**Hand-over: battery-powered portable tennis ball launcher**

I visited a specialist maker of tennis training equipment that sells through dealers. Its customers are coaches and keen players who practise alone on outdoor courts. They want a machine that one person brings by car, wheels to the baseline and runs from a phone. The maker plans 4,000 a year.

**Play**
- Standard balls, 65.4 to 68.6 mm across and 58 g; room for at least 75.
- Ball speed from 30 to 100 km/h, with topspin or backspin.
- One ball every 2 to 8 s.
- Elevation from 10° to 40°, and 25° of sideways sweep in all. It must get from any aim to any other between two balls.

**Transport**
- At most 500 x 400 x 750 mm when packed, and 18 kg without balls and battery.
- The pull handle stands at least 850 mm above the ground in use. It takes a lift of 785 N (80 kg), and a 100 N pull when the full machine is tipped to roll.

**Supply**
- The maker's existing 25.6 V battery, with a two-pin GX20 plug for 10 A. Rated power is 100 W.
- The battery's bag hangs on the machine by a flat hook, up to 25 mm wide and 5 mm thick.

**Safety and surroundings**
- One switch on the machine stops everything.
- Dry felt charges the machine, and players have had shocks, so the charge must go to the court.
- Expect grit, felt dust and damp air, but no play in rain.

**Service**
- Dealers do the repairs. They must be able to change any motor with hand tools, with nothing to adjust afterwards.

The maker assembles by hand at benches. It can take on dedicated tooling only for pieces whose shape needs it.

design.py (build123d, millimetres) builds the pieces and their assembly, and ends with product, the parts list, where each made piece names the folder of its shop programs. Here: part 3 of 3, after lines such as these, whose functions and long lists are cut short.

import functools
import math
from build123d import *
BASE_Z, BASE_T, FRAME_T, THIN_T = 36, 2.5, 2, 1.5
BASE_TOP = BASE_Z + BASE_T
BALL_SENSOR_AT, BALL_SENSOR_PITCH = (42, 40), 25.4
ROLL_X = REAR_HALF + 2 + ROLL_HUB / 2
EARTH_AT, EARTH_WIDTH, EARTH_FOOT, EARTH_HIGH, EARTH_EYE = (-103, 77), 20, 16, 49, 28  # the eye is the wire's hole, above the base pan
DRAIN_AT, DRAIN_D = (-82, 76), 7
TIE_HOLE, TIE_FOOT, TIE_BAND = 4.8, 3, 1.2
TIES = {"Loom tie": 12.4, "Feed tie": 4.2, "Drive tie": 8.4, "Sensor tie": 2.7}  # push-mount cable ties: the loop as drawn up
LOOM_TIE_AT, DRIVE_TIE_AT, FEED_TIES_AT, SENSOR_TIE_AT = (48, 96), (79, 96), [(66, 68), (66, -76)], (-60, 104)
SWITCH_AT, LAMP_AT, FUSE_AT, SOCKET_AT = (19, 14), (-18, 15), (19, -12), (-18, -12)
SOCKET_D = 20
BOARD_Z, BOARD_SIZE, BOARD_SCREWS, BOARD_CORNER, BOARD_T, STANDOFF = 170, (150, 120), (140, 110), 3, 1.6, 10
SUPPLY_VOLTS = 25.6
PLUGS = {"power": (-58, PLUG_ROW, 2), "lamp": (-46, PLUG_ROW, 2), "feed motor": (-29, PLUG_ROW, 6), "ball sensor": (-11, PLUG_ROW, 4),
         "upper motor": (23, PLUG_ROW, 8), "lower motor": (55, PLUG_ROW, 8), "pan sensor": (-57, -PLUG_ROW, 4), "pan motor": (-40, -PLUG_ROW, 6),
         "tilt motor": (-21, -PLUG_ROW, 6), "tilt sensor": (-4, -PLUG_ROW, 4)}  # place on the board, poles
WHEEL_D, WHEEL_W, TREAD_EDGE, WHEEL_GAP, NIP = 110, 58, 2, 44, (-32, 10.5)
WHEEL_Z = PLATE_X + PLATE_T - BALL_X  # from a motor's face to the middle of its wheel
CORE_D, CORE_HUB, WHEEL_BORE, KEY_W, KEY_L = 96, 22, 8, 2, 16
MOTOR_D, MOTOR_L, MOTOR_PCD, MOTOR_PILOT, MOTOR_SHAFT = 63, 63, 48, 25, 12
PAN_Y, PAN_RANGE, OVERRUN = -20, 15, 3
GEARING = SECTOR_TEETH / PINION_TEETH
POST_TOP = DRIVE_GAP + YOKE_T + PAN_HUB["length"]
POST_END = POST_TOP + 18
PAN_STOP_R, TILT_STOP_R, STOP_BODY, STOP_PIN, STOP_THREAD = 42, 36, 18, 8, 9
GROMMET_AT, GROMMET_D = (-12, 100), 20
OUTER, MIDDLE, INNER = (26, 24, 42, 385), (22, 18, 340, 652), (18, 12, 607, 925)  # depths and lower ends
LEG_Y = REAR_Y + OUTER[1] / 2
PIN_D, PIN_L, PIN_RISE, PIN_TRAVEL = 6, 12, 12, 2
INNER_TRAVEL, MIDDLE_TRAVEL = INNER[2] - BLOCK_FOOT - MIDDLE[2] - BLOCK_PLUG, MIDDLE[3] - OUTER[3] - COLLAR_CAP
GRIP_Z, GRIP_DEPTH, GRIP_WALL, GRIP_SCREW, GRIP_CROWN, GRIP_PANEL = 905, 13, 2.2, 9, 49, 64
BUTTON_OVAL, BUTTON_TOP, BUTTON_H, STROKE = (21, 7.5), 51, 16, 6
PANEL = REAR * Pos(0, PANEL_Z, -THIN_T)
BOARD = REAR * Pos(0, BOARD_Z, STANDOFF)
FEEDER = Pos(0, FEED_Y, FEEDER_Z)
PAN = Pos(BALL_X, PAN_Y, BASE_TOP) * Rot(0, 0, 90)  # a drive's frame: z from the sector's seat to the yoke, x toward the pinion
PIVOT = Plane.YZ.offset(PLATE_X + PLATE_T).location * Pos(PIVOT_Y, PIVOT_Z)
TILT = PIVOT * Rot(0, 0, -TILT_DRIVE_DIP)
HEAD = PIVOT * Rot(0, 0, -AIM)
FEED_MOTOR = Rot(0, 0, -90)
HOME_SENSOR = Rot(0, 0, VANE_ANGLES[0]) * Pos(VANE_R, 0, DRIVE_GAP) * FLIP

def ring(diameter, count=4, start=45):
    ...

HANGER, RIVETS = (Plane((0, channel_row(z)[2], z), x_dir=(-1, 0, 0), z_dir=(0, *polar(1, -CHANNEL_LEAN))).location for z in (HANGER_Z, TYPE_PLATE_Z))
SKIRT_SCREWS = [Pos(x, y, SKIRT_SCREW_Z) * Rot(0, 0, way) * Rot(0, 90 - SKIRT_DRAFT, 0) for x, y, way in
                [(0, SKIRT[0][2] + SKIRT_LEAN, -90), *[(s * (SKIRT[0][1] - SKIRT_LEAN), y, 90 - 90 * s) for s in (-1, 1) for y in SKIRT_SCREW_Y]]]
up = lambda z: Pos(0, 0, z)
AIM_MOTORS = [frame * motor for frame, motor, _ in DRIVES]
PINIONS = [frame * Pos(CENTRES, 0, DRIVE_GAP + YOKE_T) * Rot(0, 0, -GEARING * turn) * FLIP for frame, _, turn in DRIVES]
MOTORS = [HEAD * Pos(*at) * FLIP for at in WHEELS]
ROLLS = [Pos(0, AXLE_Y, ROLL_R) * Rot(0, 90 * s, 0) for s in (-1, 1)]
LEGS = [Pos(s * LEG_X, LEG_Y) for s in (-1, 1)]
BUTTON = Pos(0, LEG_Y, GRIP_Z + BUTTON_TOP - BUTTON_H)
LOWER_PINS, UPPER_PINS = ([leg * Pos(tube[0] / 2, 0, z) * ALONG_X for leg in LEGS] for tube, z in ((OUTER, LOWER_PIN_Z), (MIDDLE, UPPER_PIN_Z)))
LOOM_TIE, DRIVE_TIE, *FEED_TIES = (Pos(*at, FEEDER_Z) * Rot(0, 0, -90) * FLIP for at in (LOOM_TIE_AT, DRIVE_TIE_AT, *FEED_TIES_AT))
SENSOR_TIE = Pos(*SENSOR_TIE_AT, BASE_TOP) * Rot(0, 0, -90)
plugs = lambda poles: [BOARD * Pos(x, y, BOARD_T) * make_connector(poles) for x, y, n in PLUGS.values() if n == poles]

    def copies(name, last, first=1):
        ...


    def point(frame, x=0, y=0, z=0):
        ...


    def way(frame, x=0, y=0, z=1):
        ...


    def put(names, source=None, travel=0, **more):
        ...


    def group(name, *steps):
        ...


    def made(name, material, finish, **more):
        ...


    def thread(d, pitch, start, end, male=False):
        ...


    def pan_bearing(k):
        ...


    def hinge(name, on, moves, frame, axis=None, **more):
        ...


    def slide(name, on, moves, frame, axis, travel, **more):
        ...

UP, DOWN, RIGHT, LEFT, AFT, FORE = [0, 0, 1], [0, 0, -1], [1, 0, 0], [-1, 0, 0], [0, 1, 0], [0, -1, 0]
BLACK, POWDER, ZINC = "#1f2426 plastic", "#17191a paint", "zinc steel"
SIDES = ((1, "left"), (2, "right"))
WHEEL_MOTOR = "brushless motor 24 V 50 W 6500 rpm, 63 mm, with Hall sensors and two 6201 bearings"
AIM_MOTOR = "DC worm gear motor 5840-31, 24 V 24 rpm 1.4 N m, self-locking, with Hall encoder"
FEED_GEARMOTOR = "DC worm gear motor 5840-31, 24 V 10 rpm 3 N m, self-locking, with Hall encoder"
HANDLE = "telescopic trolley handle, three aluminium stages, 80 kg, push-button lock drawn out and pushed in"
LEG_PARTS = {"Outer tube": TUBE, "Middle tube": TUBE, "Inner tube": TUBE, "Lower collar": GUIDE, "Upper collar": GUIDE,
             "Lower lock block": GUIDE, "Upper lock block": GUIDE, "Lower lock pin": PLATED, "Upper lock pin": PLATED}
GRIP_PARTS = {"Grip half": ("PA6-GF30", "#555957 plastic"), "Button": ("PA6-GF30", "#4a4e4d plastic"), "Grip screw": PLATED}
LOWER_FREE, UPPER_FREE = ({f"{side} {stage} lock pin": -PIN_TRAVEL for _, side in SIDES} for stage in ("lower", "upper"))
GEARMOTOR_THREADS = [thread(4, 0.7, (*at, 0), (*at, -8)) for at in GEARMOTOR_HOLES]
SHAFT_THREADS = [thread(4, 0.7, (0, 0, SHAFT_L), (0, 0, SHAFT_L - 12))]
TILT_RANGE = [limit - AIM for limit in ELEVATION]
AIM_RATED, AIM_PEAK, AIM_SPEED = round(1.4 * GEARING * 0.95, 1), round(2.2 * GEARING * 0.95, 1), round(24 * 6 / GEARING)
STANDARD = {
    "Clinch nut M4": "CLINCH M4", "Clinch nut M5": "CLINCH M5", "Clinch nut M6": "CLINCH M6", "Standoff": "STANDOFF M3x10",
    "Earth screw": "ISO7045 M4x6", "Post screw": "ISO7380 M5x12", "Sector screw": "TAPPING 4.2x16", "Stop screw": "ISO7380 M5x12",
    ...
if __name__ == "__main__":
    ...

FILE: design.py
    def drive_steps(k, frame, hub):
        """One aiming drive goes into the yoke: hub, gearmotor, pinion and home sensor."""
        return [put("@" + hub, way(AIM_MOTORS[0], z=-1) if k == 1 else LEFT, 60), put(copies("Hub screw", 4 * k, 4 * k - 3), DOWN if k == 1 else RIGHT, 30),
                put([f"Aim gearmotor-{k}", f"Aim gearmotor shaft-{k}"], way(frame), 60), put(copies("Aim motor screw", 4 * k, 4 * k - 3), way(frame, z=-1), 30),
                put(f"Pinion-{k}", way(frame, z=-1), 40), put(f"Pinion screw-{k}", way(frame, z=-1), 30), put(f"Set screw-{k}", way(PINIONS[k - 1], 1, 0, 0), 20),
                put(f"Home sensor-{k}", way(frame, z=-1), 30), put(copies("Sensor screw", 2 * k, 2 * k - 1), way(frame, z=-1), 30)]

    def wheel_steps(k):
        # The tread is pressed and cured onto its core in the mould
        return [put([f"Motor flange-{k}", f"Motor case-{k}", f"Motor rotor-{k}"], RIGHT, 100), put(copies("Motor screw", 4 * k, 4 * k - 3), LEFT, 30),
                put(f"Shoulder washer-{k}", LEFT, 50), put(f"Wheel key-{k}", way(MOTORS[k - 1], 1, 0, 0), 10), group(f"wheel {k}", put(f"Wheel core-{k}"), put(f"Tread-{k}", in_place="poured")),
                put(f"@wheel {k}", LEFT, 70), put(f"Wheel washer-{k}", LEFT, 40), put(f"Wheel nut-{k}", LEFT, 40)]

    def plug(name, shift=0):
        x, y, _ = PLUGS[name]
        return ["frame", point(BOARD, x, y + shift, BOARD_T + 17.5), FORE]

    def terminal(at, x, depth, heading):
        return ["frame", point(PANEL, at[0] + x, at[1], depth), heading]

    def cable(d, colour, *through):
        return {"d": d, "finish": colour + " rubber", "through": list(through)}

    def tied(name, frame, across=0, out=0):
        return ["frame", point(frame, 0, across, TIE_FOOT + TIE_BAND + TIES[name] / 2 + out), way(frame, 1, 0, 0)]

    def motor_cable(k, name, side, loop):
        """Up to its tie, down past the chute, through the grommet and in a free loop to the motor's end."""
        y, z = GROMMET_AT[0] + 3.3 * side, GROMMET_AT[1]
        return cable(6, "black", plug(name), ["frame", [38 + 10 * side, 112, 246], UP], ["frame", [LOOM_TIE_AT[0] + 3.1 * side, 122, 322], UP],
                     tied("Loom tie", LOOM_TIE, -3.1 * side), ["frame", [LOOM_TIE_AT[0] + 3.1 * side, 68, 320], DOWN], ["yoke", [49 + 3.3 * side, 48, 160], [0, -0.1, -1]],
                     ["yoke", [29 + 3.3 * side, 18, 106], [-0.1, -1, -0.4]], ["yoke", [61, y, z], RIGHT], ["yoke", [76, y, z], RIGHT], *loop, ["head", point(MOTORS[k - 1], 8, 20 if k == 1 else -20, -MOTOR_L), LEFT])

    def aim_cable(d, name, across, out, rise, *tail):
        """Up past the board to its tie, from where it hangs to the yoke."""
        x = DRIVE_TIE_AT[0] - across
        return cable(d, "black", plug(name), ["frame", [PLUGS[name][0] + 20, 118, 165 + rise], [1, 0, 0.8]], ["frame", [x, 122 - 1.5 * out, 250], UP],
                     ["frame", [x, 122 - 1.5 * out, 325], UP], tied("Drive tie", DRIVE_TIE, across, out), ["frame", [x, 68 + 1.5 * out, 322], DOWN], *tail)

    product = {
        "name": "Portable tennis ball launcher",
        "yearly": 4000,
        "pieces": {
            **made("Shell", "ABS", BLACK), **made("Hopper", "ABS", BLACK), **made("Battery hanger", "stainless steel 304", "stainless steel"),
            **made("Type plate", "aluminium 5052-H32", "#4f4e49 paint"),
            **made("Base pan", "steel DC01", POWDER), **made("Rear frame", "steel DC01", POWDER), **made("Feeder plate", "steel DC01", POWDER),
            **made("Power panel", "steel DC01", POWDER), **made("Earth bracket", "stainless steel 304", "stainless steel"),
            **made("Doubler", "mild steel S235", POWDER), **made("Stop post", "free-cutting steel 11SMnPb30", "blackened steel", threads=[thread(5, 0.8, (0, 0, 0), (0, 0, STOP_THREAD))]),
            **made("Axle", "free-cutting steel 11SMnPb30", ZINC), **made("Main board", "FR4", "green plastic"),
            **made("Pan post", "steel C45", ZINC, threads=[thread(10, 1.5, (0, 0, POST_END), (0, 0, POST_TOP + 0.3), True)]),
            **made("Pan hub", "free-cutting steel 11SMnPb30", ZINC), **made("Tilt hub", "free-cutting steel 11SMnPb30", ZINC),
            **made("Pivot spindle", "steel C45", ZINC), **made("Pivot sleeve", "steel C45", ZINC),
            **made("Pan spacer", "free-cutting steel 11SMnPb30", ZINC), **made("Post cap", "free-cutting steel 11SMnPb30", ZINC),
            **made("Yoke", "structural steel S355", POWDER), **made("Head plate", "mild steel S235", ZINC),
            **made("Sector", "acetal (POM)", "black plastic"), **made("Pinion", "free-cutting steel 11SMnPb30", ZINC),
            **made("Wheel core", "aluminium A380", "aluminium"), **made("Tread", "rubber NR", "#4d5457 rubber"),
            **made("Feed disc", "PA6-GF30", BLACK), **made("Stirrer", "stainless spring steel 301", "stainless steel"), **made("Hub cap", "PA6-GF30", BLACK),
            **made("Separator", "stainless spring steel 301", "stainless steel"), **made("Chute", "ABS", BLACK),
            **made("Disc hub", "free-cutting steel 11SMnPb30", ZINC), **made("Leg bracket", "PA6-GF30", BLACK),
            **{name: {"bought": HANDLE, "material": material, "finish": finish} for name, (material, finish) in (LEG_PARTS | GRIP_PARTS).items()},
            **{name: {"bought": size, **({"finish": ZINC} if size.startswith(("ISO7380", "ISO4762")) else {})} for name, size in STANDARD.items()},
            "Hopper screw": {"bought": "knurled thumb screw DIN 464 M4x6", "material": "mild steel S235", "finish": "blackened steel", "threads": [thread(4, 0.7, (0, 0, 0), (0, 0, -6), True)]},
            **{name: {"bought": f"push-mount cable tie for a {TIE_HOLE} hole, drawn up to {loop}", "material": "PA6", "finish": "black plastic", "grams": 1} for name, loop in TIES.items()},
            "Motor flange": {"bought": WHEEL_MOTOR, "finish": "aluminium", "grams": 70,
                             "threads": [thread(4, 0.7, point(at), point(at, z=-7)) for at in ring(MOTOR_PCD, start=0)]},
            "Motor case": {"bought": WHEEL_MOTOR, "finish": "#23282b paint", "grams": 640},
            "Motor rotor": {"bought": WHEEL_MOTOR, "finish": "steel", "grams": 70,
                            "threads": [thread(6, 1, (0, 0, WHEEL_Z + CORE_HUB / 2 + 10.6), (0, 0, WHEEL_Z + CORE_HUB / 2), True)]},
            "Tilt bush": {"bought": "flanged plain bush ISO 3547, 14 x 16 x 12, steel with a PTFE lining", "material": "steel DC01", "finish": "steel", "grams": 5},
            "Wheel key": {"bought": "parallel key DIN 6885 B 2x2x16", "material": "steel C45", "finish": "steel", "grams": 0.5},
            "Aim gearmotor": {"bought": AIM_MOTOR, "finish": "#2b2e30 paint", "grams": 362, "threads": GEARMOTOR_THREADS},
            "Aim gearmotor shaft": {"bought": AIM_MOTOR, "finish": "steel", "grams": 18, "threads": SHAFT_THREADS},
            "Feed gearmotor": {"bought": FEED_GEARMOTOR, "finish": "#2b2e30 paint", "grams": 362, "threads": GEARMOTOR_THREADS},
            "Feed gearmotor shaft": {"bought": FEED_GEARMOTOR, "finish": "steel", "grams": 18, "threads": SHAFT_THREADS},
            "Home sensor": {"bought": "slotted photoelectric sensor 5 V, 3.2 mm slot, with leads", "finish": "black plastic", "grams": 3},
            "Ball sensor": {"bought": "diffuse photoelectric sensor 5 V, 100 mm range", "finish": "black plastic", "grams": 15,
                            "threads": [thread(3, 0.5, (7, s * BALL_SENSOR_PITCH / 2, 0), (7, s * BALL_SENSOR_PITCH / 2, -10.8)) for s in (-1, 1)]},
            "Transport wheel": {"bought": "trolley wheel 100 x 24, plain bore 8, PP with rubber tyre", "material": "PP", "finish": "black plastic", "grams": 130},
            "Foot": {"bought": "rubber buffer 30 x 36 with M6 stud", "finish": "black rubber", "grams": 35, "threads": [thread(6, 1, (0, 0, 0), (0, 0, 8), True)]},
            "Grommet": {"bought": "rubber grommet 15 x 20 x 5", "material": "rubber", "finish": "black rubber", "grams": 2},
            "Drain grommet": {"bought": "rubber grommet 3 x 7 x 2.5", "material": "rubber", "finish": "black rubber", "grams": 0.3},
            "Lamp": {"bought": "panel indicator lamp with LED, 24 V 0.3 W, M8", "finish": "red plastic", "grams": 5, "threads": [thread(8, 1, (0, 0, 0), (0, 0, -12), True)]},
            "Fuse holder": {"bought": "panel fuse holder 5 x 20 with fuse T 8 A", "finish": "black plastic", "grams": 8, "threads": [thread(12, 1, (0, 0, 0), (0, 0, -11), True)]},
            "Power socket": {"bought": "GX20 panel socket, 2 pins, 10 A, for the 25.6 V battery", "finish": "nickel", "grams": 20, "threads": [thread(SOCKET_D, 1, (0, 0, 0), (0, 0, -11), True)]},
            "Socket nut": {"bought": "panel nut M20 x 1", "finish": "nickel", "grams": 4, "threads": [thread(SOCKET_D, 1, (0, 0, 0), (0, 0, 3))]},
            **{f"Connector {poles} way": {"bought": f"Micro-Fit 3.0 header with latching plug, {poles} way, 8.5 A", "finish": "black plastic", "grams": poles / 2 + 1} for poles in (2, 4, 6, 8)},
        },
        "bodies": {
            "frame": ["Base pan-1"],
            "yoke": ["Yoke-1", "Pan hub-1", "Tilt hub-1", "Grommet-1", *copies("Pan bearing outer ring", 2), *copies("Tilt bush", 2), *copies("Hub screw", 8),
                     *copies("Aim gearmotor", 2), *copies("Aim motor screw", 8), *copies("Home sensor", 2), *copies("Sensor screw", 4)],
            **{f"{name} pinion": [f"Pinion-{k}", f"Aim gearmotor shaft-{k}", f"Set screw-{k}", f"Pinion screw-{k}"] for k, name in ((1, "pan"), (2, "tilt"))},
            "head": ["Head plate-1", "Pivot spindle-1", "Pivot sleeve-1", "Post cap-2", "Lock nut M10-2", "Stop post-2", "Stop screw-2", "Sector-2", *copies("Sector screw", 4, 3),
                     *copies("Motor flange", 2), *copies("Motor case", 2), *copies("Motor screw", 8)],
            **{f"{name} wheel": [f"{piece}-{k}" for piece in ("Motor rotor", "Shoulder washer", "Wheel key", "Wheel core", "Tread", "Wheel washer", "Wheel nut")] for k, name in ((1, "upper"), (2, "lower"))},
            "feed disc": ["Feed disc-1", "Disc hub-1", "Feed gearmotor shaft-1", "Stirrer-1", "Hub cap-1", "Disc screw-1"],
            **{f"{side} transport wheel": [f"Transport wheel-{k}"] for k, side in SIDES},
            "middle stage": [*copies("Middle tube", 2), *copies("Upper collar", 2), *copies("Lower lock block", 2)],
            "inner stage": [*copies("Inner tube", 2), *copies("Upper lock block", 2), *copies("Grip half", 2), *copies("Grip screw", 4)],
            "button": ["Button-1"],
            **{f"{side} {piece.lower()}": [f"{piece}-{k}"] for k, side in SIDES for piece in ("Upper lock pin", "Lower lock pin")},
        },
        "joins": [
            # Clinch nuts and standoffs are pressed in before the powder coat, and the sheet flows into their groove
            *[[nut, "Base pan-1", "press"] for nut in copies("Clinch nut M6", 2) + copies("Clinch nut M5", 3) + copies("Doubler nut", 4) + copies("Skirt nut", 5) + ["Earth nut-1"]],
            *[[nut, "Rear frame-1", "press"] for nut in copies("Clinch nut M5", 7, 4) + copies("Clinch nut M4", 8) + copies("Standoff", 4)],
            *[[nut, "Feeder plate-1", "press"] for nut in copies("Clinch nut M4", 12, 9)],
            *[[f"{bearing}-{k}", hub, "press"] for bearing, hub in (("Pan bearing outer ring", "Pan hub-1"), ("Tilt bush", "Tilt hub-1")) for k in (1, 2)],
            *[[f"Tread-{k}", f"Wheel core-{k}", "overmould"] for k in (1, 2)], ["Feed disc-1", "Disc hub-1", "overmould"],
            *[[insert, "Shell-1", "press"] for insert in copies("Hopper insert", 2)],
            # Only a connector's header is soldered
            *[[name, "Main board-1", "solder"] for poles in (2, 4, 6, 8) for name in copies(f"Connector {poles} way", len(plugs(poles)))],
            ["Power switch-1", "Power panel-1", "snap"], ["Grommet-1", "Yoke-1", "snap"], ["Drain grommet-1", "Base pan-1", "snap"], ["Hopper-1", "Shell-1", "rests"],
            ["Sensor tie-1", "Base pan-1", "snap"], *[[tie, "Feeder plate-1", "snap"] for tie in ("Loom tie-1", "Drive tie-1", *copies("Feed tie", 2))],
        ],
        "joints": [
            hinge("pan", "frame", "yoke", PAN, range=[-PAN_RANGE, PAN_RANGE]),
            hinge("tilt", "yoke", "head", PIVOT, LEFT, range=TILT_RANGE),
            hinge("pan pinion", "yoke", "pan pinion", PINIONS[0], UP), hinge("tilt pinion", "yoke", "tilt pinion", PINIONS[1], LEFT),
            hinge("upper wheel", "head", "upper wheel", MOTORS[0], LEFT), hinge("lower wheel", "head", "lower wheel", MOTORS[1], RIGHT),
            hinge("feeder", "frame", "feed disc", FEEDER),
            *[hinge(f"{side} transport wheel", "frame", f"{side} transport wheel", ROLLS[k - 1] * up(ROLL_X), RIGHT) for k, side in SIDES],
            # The handle's pins lock each stage, drawn out and pushed in; its own springs return them and the button
            slide("middle stage", "frame", "middle stage", LEGS[0] * up(MIDDLE[2]), UP, [-MIDDLE_TRAVEL, 0],
                  after={"button": -STROKE, **UPPER_FREE, "inner stage": -INNER_TRAVEL, **LOWER_FREE}, holds_by=["Lower lock pin-1", "Outer tube-1"]),
            slide("inner stage", "middle stage", "inner stage", LEGS[0] * up(INNER[2]), UP, [-INNER_TRAVEL, 0],
                  after={"button": -STROKE, **UPPER_FREE}, holds_by=["Upper lock pin-1", "Middle tube-1"]),
            slide("button", "inner stage", "button", BUTTON, UP, [-STROKE, 0], holds_by=["Button-1", "Grip half-1"]),
            *[slide(f"{side} {name.lower()} lock pin", stage, f"{side} {name.lower()} lock pin", pins[k - 1], RIGHT, [-PIN_TRAVEL, 0], holds_by=[f"{name} lock pin-{k}", f"{name} lock block-{k}"])
              for name, stage, pins in (("Upper", "inner stage", UPPER_PINS), ("Lower", "middle stage", LOWER_PINS)) for k, side in SIDES],
        ],
        "couples": [{"follows": "pan pinion", "drive": "pan", "ratio": GEARING, "between": ["Pinion-1", "Sector-1"]},
                    {"follows": "tilt pinion", "drive": "tilt", "ratio": -GEARING, "between": ["Pinion-2", "Sector-2"]}],

        "stops": [{"joint": "middle stage", "at": 0, "between": ["Lower lock block-1", "Lower collar-1"]},
                  {"joint": "middle stage", "at": -MIDDLE_TRAVEL, "between": ["Upper collar-1", "Lower collar-1"]},
                  {"joint": "inner stage", "at": 0, "between": ["Upper lock block-1", "Upper collar-1"]},
                  {"joint": "inner stage", "at": -INNER_TRAVEL, "between": ["Upper lock block-1", "Lower lock block-1"]},
                  {"joint": "button", "at": 0, "between": ["Button-1", "Grip half-1"]}, {"joint": "button", "at": -STROKE, "between": ["Button-1", "Grip half-1"]}],
        "drives": [*[{"joint": name, "by": [f"Aim gearmotor-{k}", f"Aim gearmotor shaft-{k}"], "rated": AIM_RATED, "peak": AIM_PEAK, "speed": AIM_SPEED} for k, name in ((1, "pan"), (2, "tilt"))],
                   *[{"joint": f"{name} wheel", "by": [f"Motor case-{k}", f"Motor rotor-{k}"], "rated": 0.073, "peak": 0.08, "speed": 39000} for k, name in ((1, "upper"), (2, "lower"))],
                   {"joint": "feeder", "by": ["Feed gearmotor-1", "Feed gearmotor shaft-1"], "rated": 3, "peak": 5, "speed": 60}],
        "tools": [{"on": "Head plate-1", "at": point(HEAD, *NIP, -WHEEL_Z), "payload_kg": 0.058}],
        # Supply: 25.6 V from the battery at the 10 A socket, through the T 8 A fuse and the 10 A switch, which is the stop. All limits together draw 7.3 A.
        # Rails on the main board: 25.6 V for the gearmotors' drivers and the lamp; the wheel bus, 5 A, behind an ideal diode (LM74700); 5 V at 1 A (LM2596) for Hall sensors,
        #; 3.3 V at 0.5 A (AMS1117) for the ESP32-S3, which is the controller and the Bluetooth radio.
        # Stop: the diode keeps the coasting wheels from feeding anything else, so the controller, feeder, pan and tilt die with the switch;
        # as their rail falls, a chopper lays 5 ohms across the wheel bus, which brakes both wheels and takes their 370 J.
        # In play the same chopper takes what a wheel gives back when its drive slows it for the next ball.
        # Wheel motors, 2.3 A rated and 2.5 A limit: an AMT49413 each, which commutates six MOSFETs from the Hall signals; 8 cores (3 phases, 3 Hall signals, 5 V, ground).
        # Pan, tilt and feed motors, 0.3 A rated and 0.7 A limit: a DRV8871 each; 6 cores (2 motor, 2 encoder signals, 5 V, ground). Their worms hold, so no brakes.
        # When the feed motor's encoder shows a jam, the controller backs the disc off.
        # Two home sensors and the ball sensor: an input of the ESP32-S3 each; 3 cores. The last wire drains the static charge to the court.
        # Leads to the yoke and the head hang free from their ties, with slack for the whole pan and tilt; their points on moving bodies only show the way
        "cables": [
            cable(2.2, "red", terminal(SOCKET_AT, 3, 16, FORE), ["frame", [2, 122, 268], RIGHT], terminal(FUSE_AT, 0, 29, AFT)),
            cable(2.2, "red", terminal(FUSE_AT, 5, 21, RIGHT), ["frame", [34, 136, 277], [0, -0.6, 1]], ["frame", [28, 132, 292], [-0.8, 0.3, 0.6]], terminal(SWITCH_AT, 2.5, 17.1, AFT)),
            cable(2.2, "red", plug("power", 1.5), ["frame", [-50, 116, 250], [0.3, 0, 1]], ["frame", [-8, 120, 290], [1, 0.2, 0.2]], terminal(SWITCH_AT, -2.5, 17.1, AFT)),
            cable(2.2, "black", plug("power", -1.5), ["frame", [-48, 120, 240], [0.6, 0.1, 1]], terminal(SOCKET_AT, -3, 16, AFT)),
            *[cable(1.4, colour, plug("lamp", s), ["frame", [-38 + s, 126 + s, 262], [0.3, 0, 1]], terminal(LAMP_AT, s, 18, AFT)) for colour, s in (("red", 1.5), ("black", -1.5))],
            motor_cable(1, "upper motor", -1, [["yoke", [112, -30, 125], [0.2, -0.4, 1]], ["head", [124, -72, 215], [0, -0.4, 1]]]),
            motor_cable(2, "lower motor", 1, [["yoke", [124, -36, 70], [0.2, -1, -0.4]], ["head", [125, -92, 102], [-0.1, -0.4, 0.9]]]),
            aim_cable(4, "pan motor", -2.1, 0, 5, ["yoke", [122, 52, 170], DOWN], ["yoke", point(AIM_MOTORS[0], 106, 0, -16.5), LEFT]),
            aim_cable(4, "tilt motor", 2.1, 0, 0, ["frame", [92, 62, 240], DOWN], ["yoke", point(AIM_MOTORS[1], 100, -14.5, -16.5), DOWN]),
            aim_cable(2.5, "tilt sensor", 0, 2.8, -5, ["yoke", [57, 52, 215], [0, -0.3, -1]], ["yoke", point(TILT * HOME_SENSOR, 6, 0, 8.5), way(TILT * HOME_SENSOR, -1, 0, 0)]),
            cable(4, "black", plug("feed motor"), ["frame", [-22, 118, 242], [0.5, 0, 1]], ["frame", [20, 140, 262], [1, 0, 0.1]], ["frame", [66, 120, 315], [0, -0.4, 1]],
                  *[tied("Feed tie", at) for at in FEED_TIES], ["frame", [32, -128, 348], LEFT], ["frame", point(FEEDER * FEED_MOTOR, 106, 0, -16.5), AFT]),
            cable(2.5, "black", plug("pan sensor"), ["frame", [-58, 124, 105], DOWN], tied("Sensor tie", SENSOR_TIE), ["yoke", [-72, 62, 56], [0, -1, 0.2]],
                  ["yoke", point(PAN * HOME_SENSOR, 6, 0, 8.5), way(PAN * HOME_SENSOR, -1, 0, 0)]),
            cable(3, "black", plug("ball sensor"), ["frame", [-4, 118, 236], [0.4, 0, 1]], ["frame", [46, 128, 325], [0.2, 0, 1]], tied("Loom tie", LOOM_TIE, 0, -4.4),
                  ["frame", point(FEEDER * Pos(*BALL_SENSOR_AT), 4, 15.5, -5.4), FORE]),
            cable(2, "black", ["frame", [EARTH_AT[0], EARTH_AT[1] - EARTH_FOOT / 2 - THIN_T, BASE_TOP + EARTH_EYE], AFT], ["frame", [-94, 80, 60], [1, 0, -1]], ["frame", [*DRAIN_AT, BASE_TOP + 3], DOWN],
                  ["frame", [*DRAIN_AT, 28], DOWN], ["frame", [DRAIN_AT[0], DRAIN_AT[1] + 36, 1.2], AFT]),
        ],
        # The pivot spindle's lock nut is tightened to 30 N m
        # Machine screws and set screws have a locking patch on their thread, which their catalogue names leave out
        "order": [
            put("Base pan-1"), put(copies("Clinch nut M6", 2) + copies("Doubler nut", 4), UP, 20), put(copies("Clinch nut M5", 3), FORE, 20), put("Earth nut-1", DOWN, 20),
            *[put(f"Skirt nut-{k + 1}", way(at, z=-1), 15) for k, at in enumerate(SKIRT_SCREWS)], put(copies("Foot", 2), DOWN, 20),
            put("Earth bracket-1", UP, 30), put("Earth screw-1", UP, 30), put(["Drain grommet-1", "Sensor tie-1"], UP, 20),
            put("Doubler-1", DOWN, 20), put(copies("Doubler screw", 4), DOWN, 20), put("Pan post-1", UP, 30), put(copies("Post screw", 4), DOWN, 20),
            put("Sector-1", UP, 30), put(copies("Sector screw", 2), DOWN, 30), put("Stop post-1", UP, 20), put("Stop screw-1", DOWN, 20),
            group("pan hub", put("Pan hub-1"), put(pan_bearing(1), DOWN, 20), put("Pan spacer-1", UP, 30), put(pan_bearing(2), UP, 20)),
            group("tilt hub", put("Tilt hub-1"), put("Tilt bush-1", LEFT, 20)),
            group("yoke", put("Yoke-1"), put("Grommet-1", RIGHT, 20), *drive_steps(1, PAN, "pan hub"), *drive_steps(2, TILT, "tilt hub"), put("Tilt bush-2", RIGHT, 20)),
            put("@yoke", UP, 90), put("Post cap-1", UP, 30), put("Lock nut M10-1", UP, 30),
            group("head", put("Head plate-1"), put("Sector-2", RIGHT, 30), put(copies("Sector screw", 4, 3), LEFT, 30), put("Stop post-2", RIGHT, 20), put("Stop screw-2", LEFT, 20),
                  put("Pivot spindle-1", LEFT, 90), put("Pivot sleeve-1", RIGHT, 90), *wheel_steps(1), *wheel_steps(2)),
            put("@head", LEFT, 85), put("Post cap-2", RIGHT, 40), put("Lock nut M10-2", RIGHT, 40),
            group("board", put("Main board-1"), put([name for poles in (2, 4, 6, 8) for name in copies(f"Connector {poles} way", len(plugs(poles)))], FORE, 20)),
            group("panel", put("Power panel-1"), put(["Power switch-1", "Lamp-1", "Fuse holder-1", "Power socket-1"], AFT, 40),
                  put("Lamp nut-1", FORE, 40), put("Fuse holder nut-1", FORE, 40), put("Socket nut-1", FORE, 40)),
            group("rear frame", put("Rear frame-1"), put(copies("Clinch nut M5", 7, 4) + copies("Clinch nut M4", 4), FORE, 20), put(copies("Clinch nut M4", 6, 5), RIGHT, 20),
                  put(copies("Clinch nut M4", 8, 7), LEFT, 20), put(copies("Standoff", 4), AFT, 20), put("@board", FORE, 60), put(copies("Board screw", 4), FORE, 40)),
            put("@rear frame", AFT, 80), put("Frame screw-1", AFT, 20), put("Axle-1", RIGHT, 300),
            *[put(name, outward, 70) for k, outward in ((1, LEFT), (2, RIGHT)) for name in (f"Axle washer-{k}", f"Transport wheel-{k}", f"Axle washer-{k + 2}")],
            *[put(f"Axle clip-{k}", way(ROLLS[k - 1], -1, 0, 0), 15) for k in (1, 2)],
            group("feeder", put("Feeder plate-1"), put(copies("Clinch nut M4", 12, 9), DOWN, 20), put(["Feed gearmotor-1", "Feed gearmotor shaft-1"], DOWN, 50),
                  put(copies("Feed motor screw", 4), UP, 30), put("Ball sensor-1", DOWN, 30), put(copies("Ball sensor screw", 2), UP, 20),
                  put("Chute-1", DOWN, 60), put(copies("Chute screw", 2), UP, 20), put(copies("Chute nut", 2), DOWN, 20), put(["Loom tie-1", "Drive tie-1", *copies("Feed tie", 2)], DOWN, 20)),
            put("@feeder", path=[[0, 22, 0], [0, 0, 280]]), put(copies("Feeder screw", 2), LEFT, 20), put(copies("Feeder screw", 4, 3), RIGHT, 20),
            put("@panel", AFT, 50), put(copies("Panel screw", 4), AFT, 20),
            group("shell", put("Shell-1"), put("Hopper insert-1", LEFT, 20), put("Hopper insert-2", RIGHT, 20)),
            put("Thrust washer-1", UP, 40), put("@shell", UP, 380), *[put(f"Skirt screw-{k + 1}", way(at), 20) for k, at in enumerate(SKIRT_SCREWS)], put(copies("Well screw", 4), UP, 80),
            group("disc", put("Disc hub-1"), put("Feed disc-1", UP, 30)),
            put("@disc", UP, 90), put("Stirrer-1", UP, 40), put("Hub cap-1", UP, 50), put("Disc screw-1", UP, 70), put("Separator-1", UP, 20), put(copies("Separator screw", 3), UP, 30),
            # The handle comes assembled
            group("handle", put([copy for name in LEG_PARTS for copy in copies(name, 2)] + ["Grip half-1", "Button-1"]), put("Grip half-2", AFT, 30),
                  put(copies("Grip screw", 2), FORE, 20), put(copies("Grip screw", 4, 3), AFT, 20)),
            put("@handle", AFT, 60), put(copies("Frame screw", 3, 2), AFT, 50),
            put(copies("Leg bracket", 2), AFT, 50), put(copies("Bracket screw", 4), AFT, 50),
            group("hopper", put("Hopper-1"), put("Battery hanger-1", way(HANGER), 20), put(copies("Hanger screw", 2), way(HANGER, z=-1), 30), put(copies("Hanger nut", 2), way(HANGER), 20),
                  put("Type plate-1", way(RIVETS, z=-1), 20), put(copies("Plate rivet", 2), way(RIVETS, z=-1), 20)),
            put("@hopper", UP, 560), put("Hopper screw-1", LEFT, 20), put("Hopper screw-2", RIGHT, 20),
        ],
        "show": [{"move": {"upper wheel": 900, "lower wheel": 900, "feeder": 60, "pan": -PAN_RANGE, "tilt": TILT_RANGE[0]}, "seconds": 1.2},
                 {"move": {"upper wheel": 2700, "lower wheel": 2340, "feeder": 150, "pan": PAN_RANGE, "tilt": 17}, "seconds": 1.6},
                 {"move": {"upper wheel": 4500, "lower wheel": 3780, "feeder": 240, "pan": 0, "tilt": TILT_RANGE[1]}, "seconds": 1.6},
                 {"move": {"upper wheel": 6120, "lower wheel": 5400, "feeder": 330, "pan": 0, "tilt": 0}, "seconds": 1.6}],
        "carries": [{"on": ["Feed disc-1"], "newtons": 66}],  # 115 balls, of which the deck and the hopper really bear a part
        "spec": {"size": [344, 446, None], "grams": 15000, "volts": SUPPLY_VOLTS, "watts": 100,
                 "loads": [{"on": "Grip half-1", "newtons": 785, "way": UP, "at": [0, LEG_Y, GRIP_Z + 20]},  # the handle is rated for 80 kg
                           {"on": "Grip half-1", "newtons": 100, "way": AFT, "at": [0, LEG_Y, GRIP_Z + 20]},  # tipping it onto its wheels with a full hopper
                           {"on": "Head plate-1", "newtons": 300, "way": AFT, "at": point(HEAD, *NIP)}]},  # recoil: 1.9 N s, as the head's mass smooths it
    }
